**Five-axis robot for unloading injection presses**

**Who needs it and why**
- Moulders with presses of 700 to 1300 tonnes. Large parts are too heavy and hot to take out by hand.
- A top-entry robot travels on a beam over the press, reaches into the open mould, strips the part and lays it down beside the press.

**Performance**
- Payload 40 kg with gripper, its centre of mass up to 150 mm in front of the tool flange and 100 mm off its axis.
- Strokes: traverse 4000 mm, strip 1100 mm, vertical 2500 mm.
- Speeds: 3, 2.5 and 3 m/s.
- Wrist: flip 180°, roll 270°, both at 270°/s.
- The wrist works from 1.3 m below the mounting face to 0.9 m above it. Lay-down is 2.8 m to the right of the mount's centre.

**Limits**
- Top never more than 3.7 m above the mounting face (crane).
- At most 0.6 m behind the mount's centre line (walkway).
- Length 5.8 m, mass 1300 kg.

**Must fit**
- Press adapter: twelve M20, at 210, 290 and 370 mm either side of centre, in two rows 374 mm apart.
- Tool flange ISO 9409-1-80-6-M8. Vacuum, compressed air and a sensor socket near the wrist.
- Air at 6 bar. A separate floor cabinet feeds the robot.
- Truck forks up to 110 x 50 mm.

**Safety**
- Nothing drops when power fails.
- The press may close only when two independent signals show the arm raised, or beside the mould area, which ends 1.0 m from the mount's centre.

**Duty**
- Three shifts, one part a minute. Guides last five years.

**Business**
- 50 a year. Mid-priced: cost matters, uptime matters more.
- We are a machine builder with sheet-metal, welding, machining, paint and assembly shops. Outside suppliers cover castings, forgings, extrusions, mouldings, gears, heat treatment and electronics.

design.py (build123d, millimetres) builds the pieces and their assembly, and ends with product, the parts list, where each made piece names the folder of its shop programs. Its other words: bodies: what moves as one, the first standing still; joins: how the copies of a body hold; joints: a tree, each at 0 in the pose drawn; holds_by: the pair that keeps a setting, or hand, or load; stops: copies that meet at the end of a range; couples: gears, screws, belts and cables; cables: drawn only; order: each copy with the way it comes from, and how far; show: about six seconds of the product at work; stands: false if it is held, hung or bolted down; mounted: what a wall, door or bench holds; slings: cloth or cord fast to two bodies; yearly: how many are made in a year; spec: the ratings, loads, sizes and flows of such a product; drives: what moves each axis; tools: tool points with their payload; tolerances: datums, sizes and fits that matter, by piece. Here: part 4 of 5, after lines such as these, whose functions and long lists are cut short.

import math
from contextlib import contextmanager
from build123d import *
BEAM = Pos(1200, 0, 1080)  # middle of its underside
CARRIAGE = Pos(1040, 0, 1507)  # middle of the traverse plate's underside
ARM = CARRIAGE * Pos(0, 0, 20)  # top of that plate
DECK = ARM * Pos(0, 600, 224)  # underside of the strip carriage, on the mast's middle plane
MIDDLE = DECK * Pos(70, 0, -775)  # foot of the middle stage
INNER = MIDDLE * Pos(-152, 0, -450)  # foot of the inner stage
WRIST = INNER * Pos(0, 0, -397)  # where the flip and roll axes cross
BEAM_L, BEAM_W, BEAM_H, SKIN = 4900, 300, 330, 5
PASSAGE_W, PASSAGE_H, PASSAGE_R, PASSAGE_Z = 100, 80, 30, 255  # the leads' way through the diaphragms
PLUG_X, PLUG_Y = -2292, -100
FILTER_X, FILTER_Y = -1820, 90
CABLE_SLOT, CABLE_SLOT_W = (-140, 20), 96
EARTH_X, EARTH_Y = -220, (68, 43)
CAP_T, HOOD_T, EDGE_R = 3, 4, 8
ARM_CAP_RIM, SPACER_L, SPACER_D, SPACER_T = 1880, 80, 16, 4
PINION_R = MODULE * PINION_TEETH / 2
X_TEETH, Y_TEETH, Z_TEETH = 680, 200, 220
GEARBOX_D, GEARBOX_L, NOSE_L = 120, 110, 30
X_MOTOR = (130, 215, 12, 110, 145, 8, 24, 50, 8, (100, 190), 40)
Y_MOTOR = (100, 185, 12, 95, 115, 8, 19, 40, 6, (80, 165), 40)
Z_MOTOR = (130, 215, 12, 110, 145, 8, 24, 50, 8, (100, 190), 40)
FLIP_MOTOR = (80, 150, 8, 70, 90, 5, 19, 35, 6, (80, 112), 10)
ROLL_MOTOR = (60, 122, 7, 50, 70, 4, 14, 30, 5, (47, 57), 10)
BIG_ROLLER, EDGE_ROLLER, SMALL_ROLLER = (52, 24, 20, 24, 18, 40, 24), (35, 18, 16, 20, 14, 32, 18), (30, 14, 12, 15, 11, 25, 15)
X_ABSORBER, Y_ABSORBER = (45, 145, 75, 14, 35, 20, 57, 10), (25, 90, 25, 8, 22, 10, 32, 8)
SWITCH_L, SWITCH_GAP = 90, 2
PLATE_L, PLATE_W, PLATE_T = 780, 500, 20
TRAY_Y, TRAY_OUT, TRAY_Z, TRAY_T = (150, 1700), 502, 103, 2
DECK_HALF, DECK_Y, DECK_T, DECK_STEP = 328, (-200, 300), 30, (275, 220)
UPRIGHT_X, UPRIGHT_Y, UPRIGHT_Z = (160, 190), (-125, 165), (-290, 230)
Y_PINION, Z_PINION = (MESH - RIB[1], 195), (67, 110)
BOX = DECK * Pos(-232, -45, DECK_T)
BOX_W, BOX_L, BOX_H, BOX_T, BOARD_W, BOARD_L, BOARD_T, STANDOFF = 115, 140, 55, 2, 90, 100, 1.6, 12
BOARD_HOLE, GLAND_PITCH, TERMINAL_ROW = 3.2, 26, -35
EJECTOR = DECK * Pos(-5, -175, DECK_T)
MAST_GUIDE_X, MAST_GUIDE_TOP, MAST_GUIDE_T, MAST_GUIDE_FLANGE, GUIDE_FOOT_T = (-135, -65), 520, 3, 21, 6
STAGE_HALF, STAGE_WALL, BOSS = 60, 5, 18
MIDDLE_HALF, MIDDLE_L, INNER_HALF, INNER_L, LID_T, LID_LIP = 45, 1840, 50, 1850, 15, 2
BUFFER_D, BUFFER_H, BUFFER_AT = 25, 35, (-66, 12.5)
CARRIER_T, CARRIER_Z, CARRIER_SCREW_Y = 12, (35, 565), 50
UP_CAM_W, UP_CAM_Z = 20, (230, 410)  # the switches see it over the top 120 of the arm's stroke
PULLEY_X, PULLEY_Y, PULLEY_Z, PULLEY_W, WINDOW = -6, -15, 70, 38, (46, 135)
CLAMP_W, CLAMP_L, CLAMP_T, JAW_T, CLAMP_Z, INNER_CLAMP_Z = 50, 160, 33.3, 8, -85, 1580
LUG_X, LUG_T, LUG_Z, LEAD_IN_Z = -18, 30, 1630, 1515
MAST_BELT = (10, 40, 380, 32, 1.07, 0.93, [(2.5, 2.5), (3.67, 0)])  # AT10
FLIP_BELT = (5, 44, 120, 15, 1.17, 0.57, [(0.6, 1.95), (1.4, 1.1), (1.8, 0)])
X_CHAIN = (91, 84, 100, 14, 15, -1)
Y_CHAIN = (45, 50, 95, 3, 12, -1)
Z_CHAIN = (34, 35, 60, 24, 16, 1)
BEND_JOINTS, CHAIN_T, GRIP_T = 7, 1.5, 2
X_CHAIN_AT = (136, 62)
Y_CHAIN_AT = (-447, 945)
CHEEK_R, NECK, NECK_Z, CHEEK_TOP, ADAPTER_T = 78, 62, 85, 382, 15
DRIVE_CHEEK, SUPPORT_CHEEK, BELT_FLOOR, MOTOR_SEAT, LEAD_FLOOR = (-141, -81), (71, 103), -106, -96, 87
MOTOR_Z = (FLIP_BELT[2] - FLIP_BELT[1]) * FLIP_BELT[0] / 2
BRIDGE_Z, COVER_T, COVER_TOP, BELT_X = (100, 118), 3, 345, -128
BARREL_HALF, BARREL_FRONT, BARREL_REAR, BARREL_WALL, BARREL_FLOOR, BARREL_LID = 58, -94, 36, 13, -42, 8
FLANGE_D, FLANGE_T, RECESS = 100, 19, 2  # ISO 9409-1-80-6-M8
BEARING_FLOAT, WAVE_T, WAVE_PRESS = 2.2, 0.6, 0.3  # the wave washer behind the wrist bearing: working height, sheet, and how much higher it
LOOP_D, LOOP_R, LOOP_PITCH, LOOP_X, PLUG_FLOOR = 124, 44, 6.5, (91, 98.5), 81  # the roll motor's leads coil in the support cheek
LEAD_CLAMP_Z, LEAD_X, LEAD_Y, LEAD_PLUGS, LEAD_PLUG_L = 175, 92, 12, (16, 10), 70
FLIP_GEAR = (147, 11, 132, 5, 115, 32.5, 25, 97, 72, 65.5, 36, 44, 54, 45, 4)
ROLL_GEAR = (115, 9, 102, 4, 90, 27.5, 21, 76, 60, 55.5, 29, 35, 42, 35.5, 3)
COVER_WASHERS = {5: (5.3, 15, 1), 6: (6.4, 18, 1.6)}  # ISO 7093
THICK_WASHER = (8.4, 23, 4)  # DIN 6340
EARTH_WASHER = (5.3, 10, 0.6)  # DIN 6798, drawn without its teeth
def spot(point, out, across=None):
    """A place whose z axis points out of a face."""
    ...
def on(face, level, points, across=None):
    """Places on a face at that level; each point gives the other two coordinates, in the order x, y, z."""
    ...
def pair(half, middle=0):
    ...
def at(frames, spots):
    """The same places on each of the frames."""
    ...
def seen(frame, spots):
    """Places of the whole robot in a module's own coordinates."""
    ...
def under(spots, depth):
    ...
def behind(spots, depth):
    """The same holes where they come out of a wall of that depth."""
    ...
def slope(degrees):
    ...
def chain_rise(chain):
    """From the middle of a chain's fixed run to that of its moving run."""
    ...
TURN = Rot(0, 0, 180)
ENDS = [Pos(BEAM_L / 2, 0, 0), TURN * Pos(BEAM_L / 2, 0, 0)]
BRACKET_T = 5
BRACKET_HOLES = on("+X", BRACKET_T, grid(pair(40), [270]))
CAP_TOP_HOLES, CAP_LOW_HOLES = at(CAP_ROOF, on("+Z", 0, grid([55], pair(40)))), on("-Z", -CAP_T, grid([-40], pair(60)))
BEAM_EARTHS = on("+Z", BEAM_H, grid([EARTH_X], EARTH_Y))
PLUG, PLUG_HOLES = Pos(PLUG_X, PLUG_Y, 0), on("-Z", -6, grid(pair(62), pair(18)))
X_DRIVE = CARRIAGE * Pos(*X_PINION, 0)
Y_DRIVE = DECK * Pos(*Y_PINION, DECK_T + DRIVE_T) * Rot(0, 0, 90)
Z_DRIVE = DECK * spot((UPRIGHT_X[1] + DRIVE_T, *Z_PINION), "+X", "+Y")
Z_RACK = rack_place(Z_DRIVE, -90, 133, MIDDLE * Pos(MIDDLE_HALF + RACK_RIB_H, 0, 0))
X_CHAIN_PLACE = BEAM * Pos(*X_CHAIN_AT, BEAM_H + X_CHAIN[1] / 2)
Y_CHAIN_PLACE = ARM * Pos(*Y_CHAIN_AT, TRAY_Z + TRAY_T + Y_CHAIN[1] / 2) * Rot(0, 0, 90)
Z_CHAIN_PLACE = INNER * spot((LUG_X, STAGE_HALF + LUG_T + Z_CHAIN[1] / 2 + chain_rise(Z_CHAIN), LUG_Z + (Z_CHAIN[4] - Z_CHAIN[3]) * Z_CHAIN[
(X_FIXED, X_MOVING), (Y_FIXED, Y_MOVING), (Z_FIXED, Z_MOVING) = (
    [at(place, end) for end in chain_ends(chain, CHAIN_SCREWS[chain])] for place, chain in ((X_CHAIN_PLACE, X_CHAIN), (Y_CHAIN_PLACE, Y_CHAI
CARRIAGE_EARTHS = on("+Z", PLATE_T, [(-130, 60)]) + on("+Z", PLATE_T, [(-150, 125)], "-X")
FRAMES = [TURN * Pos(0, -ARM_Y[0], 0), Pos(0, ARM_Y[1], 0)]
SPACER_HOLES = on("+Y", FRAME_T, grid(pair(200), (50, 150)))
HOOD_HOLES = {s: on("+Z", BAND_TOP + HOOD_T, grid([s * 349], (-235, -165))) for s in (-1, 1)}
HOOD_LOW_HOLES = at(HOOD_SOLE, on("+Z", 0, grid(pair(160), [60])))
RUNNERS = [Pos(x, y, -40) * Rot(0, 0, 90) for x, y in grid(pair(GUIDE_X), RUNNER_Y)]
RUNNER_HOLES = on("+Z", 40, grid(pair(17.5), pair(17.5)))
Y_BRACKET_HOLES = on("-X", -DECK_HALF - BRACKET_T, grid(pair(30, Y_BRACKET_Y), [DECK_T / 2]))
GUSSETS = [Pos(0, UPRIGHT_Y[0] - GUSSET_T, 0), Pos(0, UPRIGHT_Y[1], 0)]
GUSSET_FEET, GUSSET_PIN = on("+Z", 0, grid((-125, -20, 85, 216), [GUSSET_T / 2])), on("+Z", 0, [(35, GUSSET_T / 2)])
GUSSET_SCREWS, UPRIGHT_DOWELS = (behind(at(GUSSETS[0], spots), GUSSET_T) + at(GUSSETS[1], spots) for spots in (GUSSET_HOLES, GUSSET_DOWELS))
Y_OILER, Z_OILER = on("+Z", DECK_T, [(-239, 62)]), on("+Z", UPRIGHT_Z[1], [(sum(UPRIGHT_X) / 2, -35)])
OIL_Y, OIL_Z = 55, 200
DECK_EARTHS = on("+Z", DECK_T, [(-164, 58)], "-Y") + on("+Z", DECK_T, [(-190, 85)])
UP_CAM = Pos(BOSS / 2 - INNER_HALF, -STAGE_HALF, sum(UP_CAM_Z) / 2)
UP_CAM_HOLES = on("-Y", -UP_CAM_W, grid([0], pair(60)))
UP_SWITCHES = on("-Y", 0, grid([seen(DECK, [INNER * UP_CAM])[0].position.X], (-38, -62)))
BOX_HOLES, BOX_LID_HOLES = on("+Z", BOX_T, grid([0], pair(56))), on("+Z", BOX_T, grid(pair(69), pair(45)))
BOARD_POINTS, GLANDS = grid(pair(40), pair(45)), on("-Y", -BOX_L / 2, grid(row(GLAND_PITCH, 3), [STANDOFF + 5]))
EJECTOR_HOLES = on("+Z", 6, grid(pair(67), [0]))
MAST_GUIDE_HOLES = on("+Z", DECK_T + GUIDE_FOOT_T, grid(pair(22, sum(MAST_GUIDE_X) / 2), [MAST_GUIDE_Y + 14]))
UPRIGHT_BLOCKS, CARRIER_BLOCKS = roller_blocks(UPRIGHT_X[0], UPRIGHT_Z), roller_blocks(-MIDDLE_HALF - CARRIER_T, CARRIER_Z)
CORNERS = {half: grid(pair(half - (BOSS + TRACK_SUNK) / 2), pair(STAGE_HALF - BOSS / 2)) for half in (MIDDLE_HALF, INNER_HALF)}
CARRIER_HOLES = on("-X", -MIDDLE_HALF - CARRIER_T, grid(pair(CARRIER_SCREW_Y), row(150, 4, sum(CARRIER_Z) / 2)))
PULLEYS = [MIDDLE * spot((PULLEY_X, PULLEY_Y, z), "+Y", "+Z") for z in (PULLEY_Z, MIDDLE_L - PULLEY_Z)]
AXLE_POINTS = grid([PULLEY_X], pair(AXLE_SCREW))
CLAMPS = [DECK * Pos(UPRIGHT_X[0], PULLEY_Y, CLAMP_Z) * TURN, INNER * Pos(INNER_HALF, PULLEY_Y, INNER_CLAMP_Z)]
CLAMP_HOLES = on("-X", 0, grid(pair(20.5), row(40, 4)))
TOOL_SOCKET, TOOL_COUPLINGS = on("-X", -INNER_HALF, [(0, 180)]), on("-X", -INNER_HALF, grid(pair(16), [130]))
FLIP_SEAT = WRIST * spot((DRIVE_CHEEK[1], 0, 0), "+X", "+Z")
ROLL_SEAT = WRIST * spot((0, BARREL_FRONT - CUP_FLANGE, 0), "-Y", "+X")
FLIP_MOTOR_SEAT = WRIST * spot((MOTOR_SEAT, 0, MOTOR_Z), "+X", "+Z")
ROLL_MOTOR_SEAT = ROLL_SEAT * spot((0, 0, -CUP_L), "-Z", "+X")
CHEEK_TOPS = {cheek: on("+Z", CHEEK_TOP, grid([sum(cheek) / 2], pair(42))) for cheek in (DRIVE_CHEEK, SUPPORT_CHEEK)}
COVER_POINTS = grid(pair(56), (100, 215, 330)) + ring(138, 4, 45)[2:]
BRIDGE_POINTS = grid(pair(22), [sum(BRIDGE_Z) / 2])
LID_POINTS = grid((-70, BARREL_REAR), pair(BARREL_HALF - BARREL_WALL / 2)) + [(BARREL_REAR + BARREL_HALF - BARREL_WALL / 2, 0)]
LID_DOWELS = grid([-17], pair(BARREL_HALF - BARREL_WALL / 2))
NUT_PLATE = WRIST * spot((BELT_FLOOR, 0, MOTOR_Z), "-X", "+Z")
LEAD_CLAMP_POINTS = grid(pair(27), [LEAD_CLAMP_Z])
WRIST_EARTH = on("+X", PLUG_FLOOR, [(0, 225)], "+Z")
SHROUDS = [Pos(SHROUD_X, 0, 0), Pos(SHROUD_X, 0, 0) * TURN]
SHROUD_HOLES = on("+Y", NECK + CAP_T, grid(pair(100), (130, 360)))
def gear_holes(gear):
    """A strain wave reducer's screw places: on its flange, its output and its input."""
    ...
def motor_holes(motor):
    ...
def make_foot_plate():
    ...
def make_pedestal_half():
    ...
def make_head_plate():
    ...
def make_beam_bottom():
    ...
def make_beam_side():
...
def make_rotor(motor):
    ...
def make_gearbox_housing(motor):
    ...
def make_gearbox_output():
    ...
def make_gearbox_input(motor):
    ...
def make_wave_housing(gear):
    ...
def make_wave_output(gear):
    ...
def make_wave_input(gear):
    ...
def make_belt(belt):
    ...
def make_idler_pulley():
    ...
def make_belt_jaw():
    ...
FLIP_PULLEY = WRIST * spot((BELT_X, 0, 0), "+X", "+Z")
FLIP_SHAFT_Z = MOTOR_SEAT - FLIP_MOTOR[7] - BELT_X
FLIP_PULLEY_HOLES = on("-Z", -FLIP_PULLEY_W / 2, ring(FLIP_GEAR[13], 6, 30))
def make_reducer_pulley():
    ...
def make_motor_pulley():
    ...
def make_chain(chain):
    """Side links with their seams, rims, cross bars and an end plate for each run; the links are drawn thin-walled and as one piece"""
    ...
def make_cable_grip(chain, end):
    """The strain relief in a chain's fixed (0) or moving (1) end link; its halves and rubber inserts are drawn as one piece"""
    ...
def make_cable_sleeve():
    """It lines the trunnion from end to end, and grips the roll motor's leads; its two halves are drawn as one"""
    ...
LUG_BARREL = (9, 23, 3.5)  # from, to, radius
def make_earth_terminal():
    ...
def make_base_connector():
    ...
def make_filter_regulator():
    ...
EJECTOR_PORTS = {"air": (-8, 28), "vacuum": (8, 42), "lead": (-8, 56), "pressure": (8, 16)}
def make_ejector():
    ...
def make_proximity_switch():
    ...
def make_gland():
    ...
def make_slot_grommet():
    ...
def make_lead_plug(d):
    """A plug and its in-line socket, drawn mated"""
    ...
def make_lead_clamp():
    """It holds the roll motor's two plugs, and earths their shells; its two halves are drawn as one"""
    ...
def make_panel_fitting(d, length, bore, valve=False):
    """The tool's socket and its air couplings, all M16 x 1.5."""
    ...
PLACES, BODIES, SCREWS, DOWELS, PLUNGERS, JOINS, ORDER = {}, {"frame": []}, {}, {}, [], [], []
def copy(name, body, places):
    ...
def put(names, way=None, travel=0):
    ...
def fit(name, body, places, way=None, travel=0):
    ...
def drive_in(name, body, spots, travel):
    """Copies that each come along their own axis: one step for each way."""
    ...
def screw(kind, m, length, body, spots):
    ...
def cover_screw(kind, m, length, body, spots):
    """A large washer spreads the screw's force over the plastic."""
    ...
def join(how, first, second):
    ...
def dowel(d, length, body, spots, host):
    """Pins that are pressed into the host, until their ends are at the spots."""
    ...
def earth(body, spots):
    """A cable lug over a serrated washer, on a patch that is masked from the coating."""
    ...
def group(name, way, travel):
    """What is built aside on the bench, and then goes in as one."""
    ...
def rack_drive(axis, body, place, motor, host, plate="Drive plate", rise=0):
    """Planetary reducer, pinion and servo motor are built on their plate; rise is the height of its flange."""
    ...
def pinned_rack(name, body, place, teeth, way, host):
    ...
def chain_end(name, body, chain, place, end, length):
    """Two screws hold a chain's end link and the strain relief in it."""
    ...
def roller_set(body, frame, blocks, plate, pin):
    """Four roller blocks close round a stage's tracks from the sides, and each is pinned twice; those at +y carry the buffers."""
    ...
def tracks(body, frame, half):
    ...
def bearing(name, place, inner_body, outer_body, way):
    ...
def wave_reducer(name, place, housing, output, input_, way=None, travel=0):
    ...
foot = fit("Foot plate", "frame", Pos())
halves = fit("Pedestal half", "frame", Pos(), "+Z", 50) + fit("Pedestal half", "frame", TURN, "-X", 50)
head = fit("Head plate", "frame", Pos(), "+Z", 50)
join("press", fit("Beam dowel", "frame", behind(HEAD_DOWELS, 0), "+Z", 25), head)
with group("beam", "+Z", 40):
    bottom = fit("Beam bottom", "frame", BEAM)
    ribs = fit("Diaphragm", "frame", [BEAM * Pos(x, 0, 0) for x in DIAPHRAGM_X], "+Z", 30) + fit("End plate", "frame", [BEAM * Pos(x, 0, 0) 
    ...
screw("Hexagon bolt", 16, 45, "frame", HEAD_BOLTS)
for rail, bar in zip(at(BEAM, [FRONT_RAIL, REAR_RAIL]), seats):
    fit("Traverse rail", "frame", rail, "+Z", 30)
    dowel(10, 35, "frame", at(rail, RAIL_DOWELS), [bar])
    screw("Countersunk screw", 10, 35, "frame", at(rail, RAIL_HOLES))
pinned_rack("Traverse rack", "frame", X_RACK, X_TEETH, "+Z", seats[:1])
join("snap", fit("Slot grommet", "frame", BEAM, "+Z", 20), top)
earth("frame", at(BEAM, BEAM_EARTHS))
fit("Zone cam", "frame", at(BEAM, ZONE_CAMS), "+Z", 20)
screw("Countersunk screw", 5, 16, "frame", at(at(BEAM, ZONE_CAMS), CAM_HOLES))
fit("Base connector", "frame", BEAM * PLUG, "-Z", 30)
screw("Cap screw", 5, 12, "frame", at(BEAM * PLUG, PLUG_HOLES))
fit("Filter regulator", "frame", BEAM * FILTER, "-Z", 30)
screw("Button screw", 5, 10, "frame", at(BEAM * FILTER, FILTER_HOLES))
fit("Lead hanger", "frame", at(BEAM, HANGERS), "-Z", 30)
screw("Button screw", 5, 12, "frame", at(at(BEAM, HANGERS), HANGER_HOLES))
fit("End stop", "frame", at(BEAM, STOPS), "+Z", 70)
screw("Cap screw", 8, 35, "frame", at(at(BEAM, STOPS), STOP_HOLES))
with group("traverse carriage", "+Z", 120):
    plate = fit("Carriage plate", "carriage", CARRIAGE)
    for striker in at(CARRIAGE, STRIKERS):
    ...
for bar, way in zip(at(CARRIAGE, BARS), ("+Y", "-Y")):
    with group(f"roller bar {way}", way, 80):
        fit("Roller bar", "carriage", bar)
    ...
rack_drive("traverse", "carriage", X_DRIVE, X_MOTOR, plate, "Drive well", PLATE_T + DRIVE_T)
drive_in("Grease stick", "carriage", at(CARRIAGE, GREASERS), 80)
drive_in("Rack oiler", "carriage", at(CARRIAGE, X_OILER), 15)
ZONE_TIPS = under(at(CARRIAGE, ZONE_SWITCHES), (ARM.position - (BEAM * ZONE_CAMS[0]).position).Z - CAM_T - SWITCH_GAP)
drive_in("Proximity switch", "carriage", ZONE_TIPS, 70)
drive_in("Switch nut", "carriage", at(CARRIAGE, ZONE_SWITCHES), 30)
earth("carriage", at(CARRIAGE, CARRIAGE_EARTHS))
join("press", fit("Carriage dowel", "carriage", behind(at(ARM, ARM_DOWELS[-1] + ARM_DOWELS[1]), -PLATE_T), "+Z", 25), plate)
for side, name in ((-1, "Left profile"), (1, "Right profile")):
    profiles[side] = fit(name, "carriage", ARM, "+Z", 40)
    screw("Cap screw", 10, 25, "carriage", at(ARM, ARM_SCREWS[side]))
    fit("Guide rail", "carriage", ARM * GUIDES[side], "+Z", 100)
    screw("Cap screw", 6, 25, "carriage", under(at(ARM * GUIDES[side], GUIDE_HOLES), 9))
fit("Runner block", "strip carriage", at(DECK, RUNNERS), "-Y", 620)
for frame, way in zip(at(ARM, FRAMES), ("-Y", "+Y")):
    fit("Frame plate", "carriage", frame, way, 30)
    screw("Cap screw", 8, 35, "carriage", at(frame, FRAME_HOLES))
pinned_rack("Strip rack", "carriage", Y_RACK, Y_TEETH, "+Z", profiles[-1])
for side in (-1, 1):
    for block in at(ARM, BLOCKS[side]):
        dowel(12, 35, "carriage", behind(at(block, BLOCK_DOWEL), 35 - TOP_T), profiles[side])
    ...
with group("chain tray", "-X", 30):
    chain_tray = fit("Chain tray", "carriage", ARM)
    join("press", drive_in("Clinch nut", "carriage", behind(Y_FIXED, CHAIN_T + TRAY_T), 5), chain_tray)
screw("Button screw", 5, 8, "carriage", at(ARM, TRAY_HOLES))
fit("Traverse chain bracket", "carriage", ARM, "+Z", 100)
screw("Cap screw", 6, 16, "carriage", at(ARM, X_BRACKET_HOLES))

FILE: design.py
# 5. The telescope and its carriage are built on the bench, and lowered on the runner blocks
with group("mast", "+Z", 1600):
    tube = fit("Middle stage", "middle stage", MIDDLE)
    tracks("middle stage", MIDDLE, MIDDLE_HALF)
    pinned_rack("Lift rack", "middle stage", Z_RACK, Z_TEETH, "+X", tube)
    fit("Roller carrier", "middle stage", MIDDLE, "-X", 30)
    screw("Countersunk screw", 8, 25, "middle stage", at(MIDDLE, CARRIER_HOLES))
    for place, body, way in zip(PULLEYS, ("lower pulley", "upper pulley"), ("-Z", "+Z")):
        with group(body, way, 150):
            axle = fit("Pulley axle", "middle stage", place)
            first = bearing("Pulley bearing", place * Pos(0, 0, -PULLEY_W / 2), "middle stage", body, "+Y")
            wheel = fit("Idler pulley", body, place, "+Y", 100)
            second = bearing("Pulley bearing", place * Pos(0, 0, PULLEY_W / 2 - 14), "middle stage", body, "+Y")
            join("press", axle, [first[0], second[0]])
            join("press", wheel, [first[1], second[1]])
            join("snap", fit("Circlip", "middle stage", place * Pos(0, 0, AXLE_GROOVE[0]), "+Y", 60), axle)
    fit("Belt jaw", "strip carriage", CLAMPS[0], "+X", 40)
    fit("Belt jaw", "inner stage", CLAMPS[1], "-X", 40)
    fit("Mast belt", "middle stage", PULLEYS[0], "threaded")  # a length of open belt whose ends butt in the carriage's clamp; it is drawn closed
    for name, z, way in (("Middle sole", -LID_T, "-Z"), ("Middle lid", MIDDLE_L, "+Z")):
        fit(name, "middle stage", MIDDLE * Pos(0, 0, z), way, 20)
        face = z + (LID_T if way == "+Z" else 0)
        screw("Countersunk screw", 8, 35, "middle stage", at(MIDDLE, on(way, face, CORNERS[MIDDLE_HALF])))
        screw("Countersunk screw", 8, 90, "middle stage", at(MIDDLE, on(way, face, AXLE_POINTS)))  # they pull the axle out, and so tighten the belt
    fit("Belt block", "strip carriage", CLAMPS[0], "+X", 20)
    fit("Belt block", "inner stage", CLAMPS[1], "-X", 20)
    with group("inner tube", "-X", 80):
        fit("Inner stage", "inner stage", INNER)
        tracks("inner stage", INNER, INNER_HALF)
        fit("Inner lid", "inner stage", INNER * Pos(0, 0, INNER_L), "+Z", 20)
        screw("Countersunk screw", 8, 35, "inner stage", at(INNER, on("+Z", INNER_L + LID_T, CORNERS[INNER_HALF])))
        fit("Height cam", "inner stage", INNER * UP_CAM, "-Y", 20)
        screw("Countersunk screw", 6, 35, "inner stage", at(INNER * UP_CAM, UP_CAM_HOLES))
    roller_set("middle stage", MIDDLE, CARRIER_BLOCKS, CARRIER_T, 24)
    screw("Cap screw", 5, 45, "inner stage", under(at(CLAMPS[1], CLAMP_HOLES), -STAGE_WALL))
    upright = fit("Upright", "strip carriage", DECK, "+X", 60)
    roller_set("strip carriage", DECK, UPRIGHT_BLOCKS, UPRIGHT_X[1] - UPRIGHT_X[0] - 9, 40)
    screw("Cap screw", 5, 70, "strip carriage", under(at(CLAMPS[0], CLAMP_HOLES), UPRIGHT_X[0] - UPRIGHT_X[1]))
    for gusset, way in zip(at(DECK, GUSSETS), ("-Y", "+Y")):
        dowel(10, 35, "strip carriage", under(at(gusset, GUSSET_PIN), -15), fit("Gusset", "strip carriage", gusset, way, 20))
    dowel(12, 35, "strip carriage", at(DECK, UPRIGHT_DOWELS), upright)
    deck_plate = fit("Deck", "strip carriage", DECK, "+Z", 1100)
    screw("Cap screw", 10, 40, "strip carriage", at(DECK, GUSSET_SCREWS))
    screw("Cap screw", 10, 50, "strip carriage", under(at(at(DECK, GUSSETS), GUSSET_FEET), -DECK_T))
    fit("Strip chain bracket", "strip carriage", DECK, "-X", 20)
    screw("Countersunk screw", 6, 16, "strip carriage", at(DECK, Y_BRACKET_HOLES))
    switches = at(DECK * GUSSETS[0], UP_SWITCHES)
    UP_TIPS = under(switches, (INNER * UP_CAM).position.Y - UP_CAM_W - SWITCH_GAP - switches[0].position.Y)
    drive_in("Proximity switch", "strip carriage", UP_TIPS, 70)
    drive_in("Switch nut", "strip carriage", switches, 30)
screw("Cap screw", 6, 30, "strip carriage", under(at(at(DECK, RUNNERS), RUNNER_HOLES), 7 - DECK_T))

# 6. Strip and lift drives
rack_drive("strip", "strip carriage", Y_DRIVE, Y_MOTOR, deck_plate)
rack_drive("lift", "strip carriage", Z_DRIVE, Z_MOTOR, upright)
earth("strip carriage", at(DECK, DECK_EARTHS))
drive_in("Rack oiler", "strip carriage", at(DECK, Y_OILER + Z_OILER), 15)

# 7. The wrist is built on the bench and bolted under the inner stage
fit("Wrist adapter", "inner stage", WRIST, "-Z", 30)
screw("Cap screw", 8, 35, "inner stage", at(WRIST, on("-Z", CHEEK_TOP, CORNERS[INNER_HALF])))
with group("wrist", "-Z", 30):
    fit("Drive cheek", "inner stage", WRIST)
    wave_reducer("Flip", FLIP_SEAT, "inner stage", "barrel", "flip input", "+X", 50)
    screw("Cap screw", 5, 20, "inner stage", at(FLIP_SEAT, gear_holes(FLIP_GEAR)[0]))
    barrel = fit("Wrist barrel", "barrel", WRIST, "+X", 20)
    screw("Cap screw", 5, 20, "barrel", under(at(FLIP_SEAT, gear_holes(FLIP_GEAR)[1]), RECESS - BARREL_HALF - BARREL_FLOOR))
    with group("roll drive", "-Y", 180):
        wave_reducer("Roll", ROLL_SEAT, "barrel", "flange", "roll rotor")
        fit("Roll hub", "roll rotor", ROLL_SEAT, "+Y", 25)
        screw("Cap screw", 3, 8, "roll rotor", under(at(ROLL_SEAT, gear_holes(ROLL_GEAR)[2]), 4 - HUB_T))
        fit("Motor cup", "barrel", ROLL_SEAT, "+Y", 50)
        put(copy("Roll motor", "barrel", ROLL_MOTOR_SEAT) + copy("Roll motor rotor", "roll rotor", ROLL_MOTOR_SEAT), "+Y", 40)
        screw("Cap screw", 4, 16, "barrel", at(ROLL_MOTOR_SEAT, motor_holes(ROLL_MOTOR)))
        screw("Set screw", 4, 12, "roll rotor", under(at(ROLL_SEAT, HUB_SET_SCREW), 1))
    screw("Cap screw", 4, 25, "barrel", at(ROLL_SEAT, gear_holes(ROLL_GEAR)[0]))
    TOOL = ROLL_SEAT * Pos(0, 0, ROLL_GEAR[6])
    fit("Tool flange", "flange", TOOL, "-Y", 20)
    screw("Cap screw", 4, 20, "flange", under(at(ROLL_SEAT, gear_holes(ROLL_GEAR)[1]), 5 - FLANGE_T))
    dowel(6, 16, "barrel", at(WRIST, on("+X", BARREL_HALF + BARREL_LID, LID_DOWELS)), barrel)
    lid = fit("Barrel lid", "barrel", WRIST * Pos(BARREL_HALF, 0, 0), "+X", 20)
    screw("Countersunk screw", 5, 16, "barrel", at(WRIST, on("+X", BARREL_HALF + BARREL_LID, LID_POINTS)))
    trunnion = fit("Trunnion", "barrel", WRIST * spot((BARREL_HALF + BARREL_LID, 0, 0), "+X"), "+X", 20)
    join("press", trunnion, lid)
    rings = bearing("Wrist bearing", WRIST * spot((SUPPORT_CHEEK[0], 0, 0), "+X"), "barrel", "inner stage", "+X")
    join("press", trunnion, rings[:1])
    put(copy("Flip motor", "inner stage", FLIP_MOTOR_SEAT) + copy("Flip motor rotor", "flip rotor", FLIP_MOTOR_SEAT), "+X", 60)
    fit("Nut plate", "inner stage", NUT_PLATE, "-X", 40)
    screw("Cap screw", 5, 25, "inner stage", at(FLIP_MOTOR_SEAT, motor_holes(FLIP_MOTOR)))
    with group("flip belt drive", "-X", 40):  # the belt doesn't pass the pulleys' flanges, so the three go on together
        fit("Reducer pulley", "flip input", FLIP_PULLEY)
        fit("Motor pulley", "flip rotor", FLIP_PULLEY * Pos(MOTOR_Z, 0, 0), "-X", 40)
        fit("Flip belt", "inner stage", FLIP_PULLEY, "wound")
    screw("Cap screw", 4, 16, "flip input", under(at(FLIP_PULLEY, FLIP_PULLEY_HOLES), 6))
    screw("Button screw", 6, 16, "flip rotor", at(FLIP_PULLEY, on("-Z", FLIP_SHAFT_Z - 3, [(MOTOR_Z, 0)])))
    fit("Wrist bridge", "inner stage", WRIST, "+X", 20)
    screw("Cap screw", 8, 40, "inner stage", at(WRIST, on("-X", BELT_FLOOR, BRIDGE_POINTS)))
    with group("support cheek", "+X", 30):
        fit("Support cheek", "inner stage", WRIST)
        fit("Wave washer", "inner stage", WRIST * spot((SUPPORT_CHEEK[0] + 12 - WAVE_PRESS / 2, 0, 0), "+X"), "-X", 20)
    screw("Cap screw", 8, 30, "inner stage", at(WRIST, on("+X", LEAD_FLOOR, BRIDGE_POINTS)))
    join("press", fit("Cable sleeve", "barrel", WRIST * spot((BARREL_HALF + BARREL_LID + TRUNNION_PROFILE[-1][1], 0, 0), "+X", "+Y"), "+X", 40), trunnion)
screw("Cap screw", 8, 35, "inner stage", under(at(WRIST, CHEEK_TOPS[DRIVE_CHEEK] + CHEEK_TOPS[SUPPORT_CHEEK]), -ADAPTER_T))
with group("roll plugs", "+X", 30):
    lead_clamp = fit("Lead clamp", "inner stage", WRIST)
    for y, kind in zip(pair(LEAD_Y), ("power", "encoder")):
        join("clamp", fit(f"Roll {kind} plug", "inner stage", WRIST * Pos(LEAD_X, y, LEAD_CLAMP_Z), "+Z", 50), lead_clamp)
screw("Cap screw", 4, 25, "inner stage", at(WRIST, on("+X", LEAD_X + 5, LEAD_CLAMP_POINTS)))
earth("inner stage", at(WRIST, WRIST_EARTH))
for cover, way in ((WRIST * Pos(SUPPORT_CHEEK[1], 0, 0), "+X"), (WRIST * Pos(DRIVE_CHEEK[0], 0, 0) * TURN, "-X")):
    fit("Cheek cover", "inner stage", cover, way, 10)
    screw("Countersunk screw", 4, 10, "inner stage", at(cover, on("+X", COVER_T, COVER_POINTS)))

# 8. Board, air parts and chains
with group("junction box", "+Z", 70):
    base = fit("Box base", "strip carriage", BOX)
    join("press", fit("Standoff", "strip carriage", at(BOX, on("+Z", 0, BOARD_POINTS)), "-Z", 15), base)
    drive_in("Cable gland", "strip carriage", at(BOX, GLANDS), 12)
    drive_in("Gland nut", "strip carriage", behind(at(BOX, GLANDS), BOX_T), 12)
    fit("IO board", "strip carriage", BOX * Pos(0, 0, STANDOFF), "+Z", 60)
    screw("Cap screw", 3, 8, "strip carriage", at(BOX, on("+Z", STANDOFF + BOARD_T, BOARD_POINTS)))
screw("Button screw", 5, 12, "strip carriage", at(BOX, BOX_HOLES))
fit("Box lid", "strip carriage", BOX, "+Z", 70)
screw("Button screw", 5, 12, "strip carriage", at(BOX, BOX_LID_HOLES))
fit("Vacuum ejector", "strip carriage", EJECTOR, "+Z", 20)
screw("Cap screw", 5, 16, "strip carriage", at(EJECTOR, EJECTOR_HOLES))
drive_in("Tool socket", "inner stage", at(INNER, TOOL_SOCKET), 12)
drive_in("Air outlet", "inner stage", at(INNER, TOOL_COUPLINGS[:1]), 12)
drive_in("Tool coupling", "inner stage", at(INNER, TOOL_COUPLINGS[1:]), 12)

with group("mast chain guide", "+Z", 20):
    guide_foot, guide = fit("Guide foot", "strip carriage", DECK), fit("Mast chain guide", "strip carriage", DECK, "+Z", 20)
    join("weld", guide_foot, guide)
    join("press", drive_in("Clinch nut", "strip carriage", behind(Z_FIXED, CHAIN_T + MAST_GUIDE_T), 5), guide)
screw("Cap screw", 6, 20, "strip carriage", at(DECK, MAST_GUIDE_HOLES))
fit("Chain lug", "inner stage", INNER, "+Y", 20)
fit("Mast chain", "strip carriage", Z_CHAIN_PLACE, "threaded")
chain_end("Mast", "strip carriage", Z_CHAIN, Z_CHAIN_PLACE, 0, 10)
chain_end("Mast", "inner stage", Z_CHAIN, Z_CHAIN_PLACE, 1, 40)
fit("Strip chain", "strip carriage", Y_CHAIN_PLACE, "threaded")
chain_end("Strip", "carriage", Y_CHAIN, Y_CHAIN_PLACE, 0, 8)
chain_end("Strip", "strip carriage", Y_CHAIN, Y_CHAIN_PLACE, 1, 10)
fit("Traverse chain", "carriage", X_CHAIN_PLACE, "threaded")
chain_end("Traverse", "frame", X_CHAIN, X_CHAIN_PLACE, 0, 10)
chain_end("Traverse", "carriage", X_CHAIN, X_CHAIN_PLACE, 1, 10)

# 9. The blue covers
for end, way in zip(at(BEAM, ENDS), ("+X", "-X")):
    fit("Cap bracket", "frame", end, way, 80)
    screw("Button screw", 6, 16, "frame", at(end, BRACKET_HOLES))
    fit("Beam cap", "frame", end, way, 200)
    cover_screw("Button screw", 5, 10, "frame", at(end, CAP_TOP_HOLES + CAP_LOW_HOLES))
fit("Hood bracket", "carriage", CARRIAGE, "-Y", 30)
screw("Cap screw", 6, 16, "carriage", under(at(ARM * FRAMES[0], SPACER_HOLES[::2]), -BRACKET_T))
fit("Hood", "carriage", CARRIAGE, "-Y", 300)
cover_screw("Button screw", 5, 12, "carriage", at(ARM, HOOD_HOLES[-1] + HOOD_HOLES[1]) + at(CARRIAGE, HOOD_LOW_HOLES))
drive_in("Cap spacer", "carriage", at(ARM * FRAMES[1], SPACER_HOLES), 10)
fit("Arm cap", "carriage", ARM * FRAMES[1], "+Y", 150)
cover_screw("Cap screw", 6, 100, "carriage", under(at(ARM * FRAMES[1], SPACER_HOLES), -SPACER_L - HOOD_T))
for half, way in zip(at(WRIST, SHROUDS), ("+Y", "-Y")):
    fit("Wrist shroud", "inner stage", half, way, 80)
    cover_screw("Button screw", 5, 10, "inner stage", at(half, SHROUD_HOLES))


def copies(name, piece):
    return [place * piece for place in PLACES[name]]


def screws(name):
    return copies(name, make_screw(*SCREWS[name]))


def dowels(name):
    return copies(name, make_dowel(*DOWELS[name]))


# ---------------------------------------------------------------- cables and hoses

def route(d, finish, *legs):
    """A cable along straight legs with round corners; a leg is a body, its frame and corners, each with its own radius as a fourth number if it needs one."""
    corners = [(body, (frame * Pos(*p[:3])).position, p[3] if len(p) > 3 else 4 * d) for body, frame, points in legs for p in points]
    through = []
    for (_, a, _), (body, p, r), (_, b, _) in zip(corners[:1] + corners, corners, corners[1:] + corners[-1:]):
        into, out = ((v if v.length else w).normalized() for v, w in ((p - a, b - p), (b - p, p - a)))
        cut = r * slope(into.get_angle(out) / 2)
        for point, way in ((p - into * cut, into), (p + out * cut, out)):
            if not through or (point - through[-1][1]).length > 1:
                through.append((body, point, way))
    return cable(d, finish, through)


def cable(d, finish, through):
    return {"d": d, "finish": finish, "through": [[body, [round(v, 2) for v in point], [round(v, 4) for v in way]] for body, point, way in through]}


def through_chain(chain, place, fixed, moving, across, layer):
    """A cable's legs in an energy chain; layer counts toward the outside of the bend."""
    pitch, rise = chain[0], chain_rise(chain)
    r = rise / 2 + layer
    far = (chain[3] - 0.5) * pitch + r
    return [(fixed, place, [(0, across, -layer), (far, across, -layer, r)]), (moving, place, [(far, across, rise + layer, r), ((chain[3] - chain[4]) * pitch, across, rise + layer)])]


def socket(place, motor, k):
    return (place * Pos(motor[0] / 2 + motor[10], 0, motor[9][k])).position


def coil(d, finish, plane, r):
    """One turn of cable round the plane's origin."""
    turn = [plane * Rot(0, 0, a) * Pos(r, 0, d * a / 360) for a in range(0, 361, 45)]
    return cable(d, finish, [("frame", p.position, Plane(p).y_dir) for p in turn])


def cabinet_lead():
    points = [(BEAM * PLUG * Pos(0, 0, -69)).position, *map(Vector, LEAD)]
    ways = [Vector(1, 0, -2).normalized()] + [(b - a).normalized() for a, b in zip(points, points[2:] + points[-1:])]
    ties = [coil(5, "white plastic", Plane(points[k], z_dir=ways[k]), LEAD_D / 2 + 2) for k in TIED]
    spare = [coil(16, "black rubber", Plane(centre, x_dir=(0, 0, 1), z_dir=Vector(0, -1, 0).rotate(Axis.Z, turn)), r) for centre, r, turn in COILS]
    tails = [route(d, finish, ("frame", Pos(), corners)) for d, finish, corners in TAILS]
    return [cable(LEAD_D, "black rubber", [("frame", p, way) for p, way in zip(points, ways)]), *ties, *spare, *tails]


POWER, SIGNAL, BUS, AIR, EARTH = "orange rubber", "green rubber", "dark grey rubber", "blue plastic", "yellow plastic"
LEAD_D, TIED = 48, (7, 9, 10, 11, 13, 15, 17, 20, 22)
LEAD = [(-871, -120, 887), (-594, -160, 754), (-322, -185, 693), (-86, -190, 693), (142, -190, 752), (337, -190, 879), (437, -188, 950), (585, -160, 1028), (727, -125, 1028), (964, -120, 1028),
        (1118, -120, 1000), (1377, -120, 984), (1498, -120, 996), (1635, -120, 1014), (1914, -120, 989), (2127, -120, 979), (2373, -120, 997), (2480, -120, 1014), (2626, -120, 997), (2819, -120, 978),
        (3064, -120, 993), (3290, -120, 1014), (3370, -120, 1014), (3560, -120, 1018), (3635, -120, 1036)]
COILS = [((545, -200, 778), 172, 55), ((600, -200, 812), 138, 55), ((330, -235, 810), 105, 25)]
TAILS = [(8, POWER, [(3630, -120, 1038), (3650, -120, 1046), (3664, -120, 1067)])] + [
    (5, EARTH, [(3630, y, 1045), (3655, y, 1052, 8), (3640, y, 1072, 8), (3568, y, 1053), (3520, y, 1046), (3434, y, 1046)]) for y in (-128, -136)]
#  name: diameter, finish, and its lane (across, layer) in the traverse, strip and mast chains
HARNESS = {"traverse power": (14, POWER, (-37, 22)), "strip power": (12, POWER, (-20, 22), (32, 11)), "lift power": (14, POWER, (-4, 22), (-32, 11)),
           "flip power": (8, POWER, (11, 22), (-14, 11), (16, 7)), "roll power": (6, POWER, (23, 22), (0, 11), (-7, 7)), "air": (10, AIR, (36, 22), (15, 11)),
           "traverse encoder": (7, SIGNAL, (-37, -12)), "strip encoder": (7, SIGNAL, (-25, -12), (32, -11)), "lift encoder": (7, SIGNAL, (-13, -12), (-32, -11)),
           "flip encoder": (6, SIGNAL, (0, -12), (-14, -11), (4, 7)), "roll encoder": (5, SIGNAL, (12, -12), (0, -11), (-8, -7)), "bus": (6, BUS, (24, -12), (15, -11)),
           "zone switch 1": (4, BUS, (36, -12)), "zone switch 2": (4, BUS, (36, 3)), "up switch 1": (4, BUS, (18, 3), (7.5, 0)), "up switch 2": (4, BUS, (29, 3), (23.5, 0)),
           "earth": (4, EARTH, (EARTH_Y[1] - X_CHAIN_AT[1], 3), (-23, 0), (-17, 7)),
           "tool": (5, BUS, None, None, (-17, -7)), "vacuum": (8, AIR, None, None, (4, -7)), "pressure": (8, AIR, None, None, (16, -7))}
GLAND_X = [(DECK.inverse() * BOX * g).position.X for g in GLANDS]
GLAND_Z, TERMINAL_Y = DECK_T + GLANDS[0].position.Z, (DECK.inverse() * BOX).position.Y + TERMINAL_ROW
PORTS = {name: (DECK.inverse() * EJECTOR * Pos(-59, *p)).position for name, p in EJECTOR_PORTS.items()}


def local(frame, point):
    return tuple((frame.inverse() * Pos(point)).position)


def lug(place, reach):
    """The end of an earth lug's barrel, and a point so far out in line with it."""
    return [tuple((place * Pos(LUG_BARREL[1] + u, 0, EARTH_WASHER[2] + LUG_BARREL[2] + 0.2)).position) for u in (0, reach)]


def along_beam(name):
    across, layer = HARNESS[name][2]
    return through_chain(X_CHAIN, X_CHAIN_PLACE, "frame", "carriage", across, layer)


def to_carriage(name):
    """From the base connector, or the filter, along the inside of the beam and through the traverse chain."""
    across, layer = HARNESS[name][2]
    y, z, level = X_CHAIN_AT[1] + across, PASSAGE_Z - layer, BEAM_H + X_CHAIN[1] / 2 - layer
    x, start = PLUG_X - across, PLUG_Y + layer / 2
    rise = [(FILTER_X, FILTER_Y, 0), (FILTER_X, FILTER_Y, 60), (FILTER_X, y, 140), (FILTER_X, y, z)] if name == "air" else [(x, start, -15), (x, start, z), (x, y, z)]
    return [("frame", BEAM, rise + [(CABLE_SLOT[0] - 10, y, z), (CABLE_SLOT[1] - 10, y, level)])] + along_beam(name)


def off_beam(name, x):
    """The corner, on the carriage, at which a cable leaves the traverse chain's line."""
    across, layer = HARNESS[name][2]
    return x, X_CHAIN_AT[1] + across, seen(CARRIAGE, [X_CHAIN_PLACE])[0].position.Z + chain_rise(X_CHAIN) + layer


def along_arm(name, y, z):
    """From over the left profile down into the tray, and through the strip chain."""
    across, layer = HARNESS[name][3]
    x, floor = Y_CHAIN_AT[0] - across, PLATE_T + TRAY_Z + TRAY_T + Y_CHAIN[1] / 2
    return [("carriage", CARRIAGE, [(x - 0.6 * layer, y, z), (x, y - 2 * layer, floor - layer)])] + through_chain(Y_CHAIN, Y_CHAIN_PLACE, "carriage", "strip carriage", across, layer)


def to_deck(name):
    return to_carriage(name) + along_arm(name, *off_beam(name, 0)[1:])


def off_chain(name, y):
    """The corner at which a cable leaves the strip chain's line."""
    across, layer = HARNESS[name][3]
    return Y_CHAIN_AT[0] - across, y, seen(DECK, [Y_CHAIN_PLACE])[0].position.Z + chain_rise(Y_CHAIN) + layer


def down_mast(name, x, z, end):
    """Along the deck, through the mast chain and into the inner stage, down to the height end."""
    across, layer = HARNESS[name][4]
    entry = seen(DECK, [Z_CHAIN_PLACE * Pos(0, across, -layer)])[0].position
    leg = seen(INNER, [Z_CHAIN_PLACE * Pos(0, across, chain_rise(Z_CHAIN) + layer)])[0].position
    inside = leg.X + 11
    return ([("strip carriage", DECK, [(x, 135, z), (entry.X, 205, z), (entry.X, entry.Y, z)])] + through_chain(Z_CHAIN, Z_CHAIN_PLACE, "strip carriage", "inner stage", across, layer)
            + [("inner stage", INNER, [(leg.X, leg.Y, LEAD_IN_Z + 75), (inside, leg.Y, LEAD_IN_Z + layer), (inside, -layer, LEAD_IN_Z + layer), (inside, -layer, end)])])


def flying_lead(kind, x, y):
    """From the roll motor through the trunnion, and on to its plug in a flat spiral, which the flip winds up by half a turn."""
    d, finish = HARNESS[f"roll {kind}"][:2]
    start = local(WRIST, socket(ROLL_MOTOR_SEAT, ROLL_MOTOR, kind == "encoder"))
    turns = [(math.radians(a), LOOP_R + LOOP_PITCH * a / 360) for a in range(30, 690, 30)]
    spiral = [(x, r * math.sin(a) / math.cos(math.pi / 12), r * math.cos(a) / math.cos(math.pi / 12), 0.8 * r) for a, r in turns]
    return route(d, finish, ("barrel", WRIST, [start, (x, start[1], 0, 3 * d)]),
                 ("inner stage", WRIST, [(x, -20, LOOP_R + 2, 3 * d), *spiral, (x, y, 75), (LEAD_X, y, 115), (LEAD_X, y, LEAD_CLAMP_Z - LEAD_PLUG_L / 2)]))


def earth_wires():
    """From the base connector to the beam, and on from lug to lug beside the cables: carriage, strip carriage, wrist."""
    wire = lambda *legs: route(*HARNESS["earth"][:2], *legs)
    x, y, z, level = CABLE_SLOT[0] + 25, EARTH_Y[0], 285, BEAM_H + X_CHAIN[1] / 2 - HARNESS["earth"][2][1]
    plug, drop, leave = PLUG_X - 44, lug(CARRIAGE_EARTHS[0], 35), lug(CARRIAGE_EARTHS[1], 35)
    arrive, onward = lug(DECK_EARTHS[0], 30), lug(DECK_EARTHS[1], 22)
    return [wire(("frame", BEAM, [(plug, PLUG_Y, -15), (plug, PLUG_Y, z), (plug, y, z), (x, y, z), (x, y, BEAM_H + 16), (x - 42, y, BEAM_H + 16), *lug(BEAM_EARTHS[0], 22)[::-1]])),
            wire(("frame", BEAM, [*lug(BEAM_EARTHS[1], 22), (x, EARTH_Y[1], level)]), *along_beam("earth"), ("carriage", CARRIAGE, [off_beam("earth", drop[1][0]), *drop[::-1]])),
            wire(("carriage", CARRIAGE, [*leave, (*leave[1][:2], 310)]), *along_arm("earth", leave[1][1], 310),
                 ("strip carriage", DECK, [off_chain("earth", -130), (arrive[1][0], -130, 103), (arrive[1][0], -40, 103), *arrive[::-1]])),
            wire(("strip carriage", DECK, [*onward, (-142, 105, 50)]), *down_mast("earth", -142, 50, -30), ("inner stage", WRIST, [(50, 0, 335), *lug(WRIST_EARTH[0], 45)[::-1]]))]


def harness():
    run = lambda name, *legs: route(*HARNESS[name][:2], *legs)
    deck = lambda *points: ("strip carriage", DECK, points)
    lines = []
    for k, kind in enumerate(("power", "encoder")):
        name = f"traverse {kind}"
        x, y, z = local(CARRIAGE, socket(X_DRIVE * TURN * Pos(0, 0, GEARBOX_L), X_MOTOR, k))
        turn = x - 5 * HARNESS[name][0]
        lines.append(run(name, *to_carriage(name), ("carriage", CARRIAGE, [off_beam(name, turn), (turn, y, z), (x, y, z)])))
        name, front, low = f"strip {kind}", -185 - 15 * k, 140 + 20 * k
        x, y, z = local(DECK, socket(Y_DRIVE * TURN * Pos(0, 0, GEARBOX_L), Y_MOTOR, k))
        lines.append(run(name, *to_deck(name), deck(off_chain(name, front), (x + 10, front, low), (x + 10, -30, low), (x, y - 5 * HARNESS[name][0], z), (x, y, z))))
        name, front = f"lift {kind}", -250 - 15 * k
        x, y, z = local(DECK, socket(Z_DRIVE * TURN * Pos(0, 0, GEARBOX_L), Z_MOTOR, k))
        lines.append(run(name, *to_deck(name), deck(off_chain(name, front), (x, front, z), (x, y, z))))
        name, z = f"flip {kind}", 60 + 9 * k
        x, y, top = local(WRIST, socket(FLIP_MOTOR_SEAT, FLIP_MOTOR, k))
        lines.append(run(name, *to_deck(name), deck(off_chain(name, -142 + 12 * k), (-152, -142 + 12 * k, z)), *down_mast(name, -152, z, -40 - 30 * k), ("inner stage", WRIST, [(x, y, top + 30), (x, y, top)])))
        name, z, y = f"roll {kind}", 77 + 7 * k, pair(LEAD_Y)[k]
        lines.append(run(name, *to_deck(name), deck(off_chain(name, -160 + 8 * k), (-152, -160 + 8 * k, z)), *down_mast(name, -152, z, -45),
                         ("inner stage", WRIST, [(50, y, 320), (LEAD_X, y, 255), (LEAD_X, y, LEAD_CLAMP_Z + LEAD_PLUG_L / 2)])))
        lines.append(flying_lead(kind, LOOP_X[k], y))
        name, (x, y, z) = f"zone switch {k + 1}", local(CARRIAGE, (ZONE_TIPS[1 - k] * Pos(0, 0, SWITCH_L)).position)
        corner = off_beam(name, 95 - 20 * k)
        lines.append(run(name, *to_carriage(name), ("carriage", CARRIAGE, [corner, (*corner[:2], z + 150), (x, y, z + 50), (x, y, z)])))
        name, (x, y, z), front = f"up switch {k + 1}", local(DECK, (UP_TIPS[k] * Pos(0, 0, SWITCH_L)).position), DECK_Y[0] - 25 - 10 * k
        lines.append(run(name, *to_deck(name), deck(off_chain(name, front), (x, front, DECK_T), (x, front, z, 12), (x, y, z))))
    into_box = lambda k, y: [(GLAND_X[k], y, GLAND_Z), (GLAND_X[k], TERMINAL_Y, GLAND_Z)]
    lines.append(run("bus", *to_deck("bus"), deck(off_chain("bus", -170), *into_box(0, -170))))
    lines.append(run("air", *to_deck("air"), deck(off_chain("air", -212), (-190, -212, PORTS["air"].Z + 10), (-120, *tuple(PORTS["air"])[1:]), tuple(PORTS["air"]))))
    lines.append(route(5, BUS, deck(tuple(PORTS["lead"]), (GLAND_X[1], *tuple(PORTS["lead"])[1:]), *into_box(1, -170))))
    x, y, level = TOOL_SOCKET[0].position
    lines.append(run("tool", deck(*into_box(2, -170)[::-1], (-152, -170, 106)), *down_mast("tool", -152, 106, 400), ("inner stage", INNER, [(10, y, 250), (10, y, level), (x + 9, y, level)])))
    for name, z, coupling, detour in (("vacuum", 96, TOOL_COUPLINGS[1], []), ("pressure", 86, TOOL_COUPLINGS[0], [(-36, 7, 420), (-36, -16, 340)])):
        x, y, level = coupling.position
        lines.append(run(name, deck(tuple(PORTS[name]), (-142, PORTS[name].Y, z)), *down_mast(name, -142, z, 500), ("inner stage", INNER, [*detour, (-5, y, 250), (-5, y, level), (x + 9, y, level)])))
    x, y = UPRIGHT_X[1], Z_OILER[0].position.Y
    lines.append(route(4, "clear", deck((x - 5, y, OIL_Z), (x + 20, y, OIL_Z), (x + 20, OIL_Y, OIL_Z), (x - 52, OIL_Y, OIL_Z), (x - 52, OIL_Y, Z_PINION[1] + PINION_R + 4))))
    x, y = INNER_HALF + CLAMP_T - MAST_BELT[5], PULLEY_Y
    lines.append(route(1, "steel", ("middle stage", INNER, [(x, y, (PULLEYS[0].position - INNER.position).Z)]), ("inner stage", INNER, [(x, y, INNER_CLAMP_Z)])))
    return lines + earth_wires() + cabinet_lead()


if __name__ == "__main__":
    assembly = Compound(children=[
        *copies("Foot plate", make_foot_plate()),  # Foot plate
        *copies("Pedestal half", make_pedestal_half()),  # Pedestal half
        *copies("Head plate", make_head_plate()),  # Head plate
        *copies("Beam dowel", make_dowel(12, 40)),  # Beam dowel
        *copies("Beam bottom", make_beam_bottom()),  # Beam bottom
        *copies("Diaphragm", make_diaphragm()),  # Diaphragm
        *copies("End plate", make_end_plate()),  # End plate
        *copies("Beam pad", make_beam_pad()),  # Beam pad
        *copies("Beam side", make_beam_side()),  # Beam side
        *copies("Fork pocket", make_fork_pocket()),  # Fork pocket
        *copies("Beam top", make_beam_top()),  # Beam top
        *copies("Front seat", make_front_seat()),  # Front seat
        *copies("Rear seat", make_rear_seat()),  # Rear seat
        *copies("Chain guide", make_chain_guide()),  # Chain guide
        *copies("Traverse rail", make_traverse_rail()),  # Traverse rail
        *copies("Traverse rack", make_rack(X_TEETH)),  # Traverse rack
        *copies("Slot grommet", make_slot_grommet()),  # Slot grommet
        *copies("Earth washer", make_ring(*EARTH_WASHER)),  # Earth washer
        *copies("Earth terminal", make_earth_terminal()),  # Earth terminal
        *copies("Zone cam", make_zone_cam()),  # Zone cam
        *copies("Base connector", make_base_connector()),  # Base connector
        *copies("Filter regulator", make_filter_regulator()),  # Filter regulator
        *copies("Lead hanger", make_lead_hanger()),  # Lead hanger
        *copies("End stop", make_end_stop()),  # End stop
        *copies("Carriage plate", make_carriage_plate()),  # Carriage plate
        *copies("Striker", make_striker()),  # Striker
        *copies("Traverse absorber", make_absorber(X_ABSORBER)),  # Traverse absorber
        *copies("Traverse absorber plunger", make_plunger(X_ABSORBER)),  # Traverse absorber plunger
        *copies("Traverse absorber nut", make_slotted_nut(X_ABSORBER)),  # Traverse absorber nut
        *copies("Roller bar", make_roller_bar()),  # Roller bar
        *copies("Traverse cam follower", make_cam_follower(BIG_ROLLER)),  # Traverse cam follower
        *copies("Traverse follower nut", make_nut(20, 30, 10)),  # Traverse follower nut
        *copies("Rail wiper", make_rail_wiper()),  # Rail wiper
        *copies("Carriage dowel", make_dowel(10, 30)),  # Carriage dowel
        *copies("Guard strip", make_guard_strip()),  # Guard strip
        *copies("Roller cover", make_roller_cover()),  # Roller cover
        *copies("Drive well", make_drive_well()),  # Drive well
        *copies("Traverse reducer", make_gearbox_housing(X_MOTOR)),  # Traverse reducer
        *copies("Traverse reducer output", make_gearbox_output()),  # Traverse reducer output
        *copies("Traverse reducer input", make_gearbox_input(X_MOTOR)),  # Traverse reducer input
        *copies("Pinion", make_pinion()),  # Pinion
        *copies("End washer", make_end_washer()),  # End washer
        *copies("Traverse motor", make_stator(X_MOTOR)),  # Traverse motor
        *copies("Traverse motor rotor", make_rotor(X_MOTOR)),  # Traverse motor rotor
        *copies("Thick washer", make_ring(*THICK_WASHER)),  # Thick washer
        *copies("Eccentric bush", make_eccentric_bush()),  # Eccentric bush
        *copies("Grease stick", make_grease_stick()),  # Grease stick
        *copies("Rack oiler", make_oiler()),  # Rack oiler
        *copies("Proximity switch", make_proximity_switch()),  # Proximity switch
        *copies("Switch nut", make_nut(12, 18, 6)),  # Switch nut
        *copies("Left profile", make_left_profile()),  # Left profile
        *copies("Guide rail", make_guide_rail()),  # Guide rail
        *copies("Right profile", make_right_profile()),  # Right profile
        *copies("Runner block", make_runner_block()),  # Runner block
        *copies("Frame plate", make_frame_plate()),  # Frame plate
        *copies("Strip rack", make_rack(Y_TEETH)),  # Strip rack
        *copies("Stop block", make_stop_block()),  # Stop block
        *copies("Strip absorber", make_absorber(Y_ABSORBER)),  # Strip absorber
        *copies("Strip absorber plunger", make_plunger(Y_ABSORBER)),  # Strip absorber plunger
        *copies("Strip absorber nut", make_nut(Y_ABSORBER[0], *Y_ABSORBER[6:])),  # Strip absorber nut
        *copies("Chain tray", make_chain_tray()),  # Chain tray
        *copies("Clinch nut", make_clinch_nut()),  # Clinch nut
        *copies("Traverse chain bracket", make_traverse_chain_bracket()),  # Traverse chain bracket
        *copies("Deck", make_deck()),  # Deck
        *copies("Gusset", make_gusset()),  # Gusset
        *copies("Strip chain bracket", make_strip_chain_bracket()),  # Strip chain bracket
        *copies("Drive plate", make_drive_plate()),  # Drive plate
        *copies("Strip reducer", make_gearbox_housing(Y_MOTOR)),  # Strip reducer
        *copies("Strip reducer output", make_gearbox_output()),  # Strip reducer output
        *copies("Strip reducer input", make_gearbox_input(Y_MOTOR)),  # Strip reducer input
        *copies("Strip motor", make_stator(Y_MOTOR)),  # Strip motor
        *copies("Strip motor rotor", make_rotor(Y_MOTOR)),  # Strip motor rotor
        *copies("Middle stage", make_middle_stage()),  # Middle stage
        *copies("Mast track", make_mast_track()),  # Mast track
        *copies("Lift rack", make_rack(Z_TEETH)),  # Lift rack
        *copies("Roller carrier", make_roller_carrier()),  # Roller carrier
        *copies("Pulley axle", make_pulley_axle()),  # Pulley axle
        *copies("Pulley bearing inner ring", make_ring(20, 28.6, 14)),  # Pulley bearing inner ring
        *copies("Pulley bearing outer ring", make_ring(28.7, 47, 14)),  # Pulley bearing outer ring
        *copies("Idler pulley", make_idler_pulley()),  # Idler pulley
        *copies("Circlip", make_circlip()),  # Circlip
        *copies("Belt jaw", make_belt_jaw()),  # Belt jaw
        *copies("Mast belt", make_belt(MAST_BELT)),  # Mast belt
        *copies("Middle sole", make_middle_sole()),  # Middle sole
        *copies("Middle lid", make_middle_lid()),  # Middle lid
        *copies("Belt block", make_belt_block()),  # Belt block
        *copies("Inner stage", make_inner_stage()),  # Inner stage
        *copies("Inner lid", make_inner_lid()),  # Inner lid
        *copies("Height cam", make_height_cam()),  # Height cam
        *copies("Right roller block", make_right_roller_block()),  # Right roller block
        *copies("Mast cam follower", make_cam_follower(SMALL_ROLLER)),  # Mast cam follower
        *copies("Mast follower nut", make_nut(12, 18, 6)),  # Mast follower nut
        *copies("Mast edge cam follower", make_cam_follower(EDGE_ROLLER)),  # Mast edge cam follower
        *copies("Mast edge follower nut", make_nut(16, 24, 8)),  # Mast edge follower nut
        *copies("Stage buffer", make_buffer(BUFFER_D, BUFFER_H, 6, 10)),  # Stage buffer
        *copies("Left roller block", make_left_roller_block()),  # Left roller block
        *copies("Upright", make_upright()),  # Upright
        *copies("Lift reducer", make_gearbox_housing(Z_MOTOR)),  # Lift reducer
        *copies("Lift reducer output", make_gearbox_output()),  # Lift reducer output
        *copies("Lift reducer input", make_gearbox_input(Z_MOTOR)),  # Lift reducer input
        *copies("Lift motor", make_stator(Z_MOTOR)),  # Lift motor
        *copies("Lift motor rotor", make_rotor(Z_MOTOR)),  # Lift motor rotor
        *copies("Wrist adapter", make_wrist_adapter()),  # Wrist adapter
        *copies("Drive cheek", make_drive_cheek()),  # Drive cheek
        *copies("Flip reducer", make_wave_housing(FLIP_GEAR)),  # Flip reducer
        *copies("Flip reducer output", make_wave_output(FLIP_GEAR)),  # Flip reducer output
        *copies("Flip reducer input", make_wave_input(FLIP_GEAR)),  # Flip reducer input
        *copies("Wrist barrel", make_wrist_barrel()),  # Wrist barrel
        *copies("Roll reducer", make_wave_housing(ROLL_GEAR)),  # Roll reducer
        *copies("Roll reducer output", make_wave_output(ROLL_GEAR)),  # Roll reducer output
        *copies("Roll reducer input", make_wave_input(ROLL_GEAR)),  # Roll reducer input
        *copies("Roll hub", make_roll_hub()),  # Roll hub
        *copies("Motor cup", make_motor_cup()),  # Motor cup
        *copies("Roll motor", make_stator(ROLL_MOTOR)),  # Roll motor
        *copies("Roll motor rotor", make_rotor(ROLL_MOTOR)),  # Roll motor rotor
        *copies("Tool flange", make_tool_flange()),  # Tool flange
        *copies("Barrel lid", make_barrel_lid()),  # Barrel lid
        *copies("Trunnion", make_trunnion()),  # Trunnion
        *copies("Wrist bearing inner ring", make_ring(25, 32, 12)),  # Wrist bearing inner ring
        *copies("Wrist bearing outer ring", make_ring(32.1, 47, 12)),  # Wrist bearing outer ring
        *copies("Flip motor", make_stator(FLIP_MOTOR)),  # Flip motor
        *copies("Flip motor rotor", make_rotor(FLIP_MOTOR)),  # Flip motor rotor
        *copies("Nut plate", make_nut_plate()),  # Nut plate
        *copies("Wrist bridge", make_wrist_bridge()),  # Wrist bridge
        *copies("Support cheek", make_support_cheek()),  # Support cheek
        *copies("Wave washer", make_wave_washer()),  # Wave washer
        *copies("Cable sleeve", make_cable_sleeve()),  # Cable sleeve
        *copies("Lead clamp", make_lead_clamp()),  # Lead clamp
        *copies("Roll power plug", make_lead_plug(LEAD_PLUGS[0])),  # Roll power plug

        *copies("Roll encoder plug", make_lead_plug(LEAD_PLUGS[1])),  # Roll encoder plug
        *copies("Reducer pulley", make_reducer_pulley()),  # Reducer pulley
        *copies("Motor pulley", make_motor_pulley()),  # Motor pulley
        *copies("Flip belt", make_belt(FLIP_BELT)),  # Flip belt
        *copies("Cheek cover", make_cheek_cover()),  # Cheek cover
        *copies("Box base", make_box_base()),  # Box base
        *copies("Standoff", make_ring(3, 4.2, STANDOFF)),  # Standoff
        *copies("Cable gland", make_gland()),  # Cable gland
        *copies("Gland nut", make_nut(12, 18, 6)),  # Gland nut
        *copies("IO board", make_io_board()),  # IO board
        *copies("Box lid", make_box_lid()),  # Box lid
        *copies("Vacuum ejector", make_ejector()),  # Vacuum ejector
        *copies("Tool socket", make_panel_fitting(14, 18, 8)),  # Tool socket
        *copies("Air outlet", make_panel_fitting(16, 24, 8, valve=True)),  # Air outlet
        *copies("Tool coupling", make_panel_fitting(16, 24, 8)),  # Tool coupling
        *copies("Guide foot", make_guide_foot()),  # Guide foot
        *copies("Mast chain guide", make_mast_chain_guide()),  # Mast chain guide
        *copies("Chain lug", make_chain_lug()),  # Chain lug
        *copies("Mast chain", make_chain(Z_CHAIN)),  # Mast chain
        *copies("Mast fixed cable grip", make_cable_grip(Z_CHAIN, 0)),  # Mast fixed cable grip
        *copies("Mast moving cable grip", make_cable_grip(Z_CHAIN, 1)),  # Mast moving cable grip
        *copies("Strip chain", make_chain(Y_CHAIN)),  # Strip chain
        *copies("Strip fixed cable grip", make_cable_grip(Y_CHAIN, 0)),  # Strip fixed cable grip
        *copies("Strip moving cable grip", make_cable_grip(Y_CHAIN, 1)),  # Strip moving cable grip
        *copies("Traverse chain", make_chain(X_CHAIN)),  # Traverse chain
        *copies("Traverse fixed cable grip", make_cable_grip(X_CHAIN, 0)),  # Traverse fixed cable grip
        *copies("Traverse moving cable grip", make_cable_grip(X_CHAIN, 1)),  # Traverse moving cable grip
        *copies("Cap bracket", make_cap_bracket()),  # Cap bracket
        *copies("Beam cap", make_beam_cap()),  # Beam cap
        *copies("Large washer M5", make_ring(*COVER_WASHERS[5])),  # Large washer M5
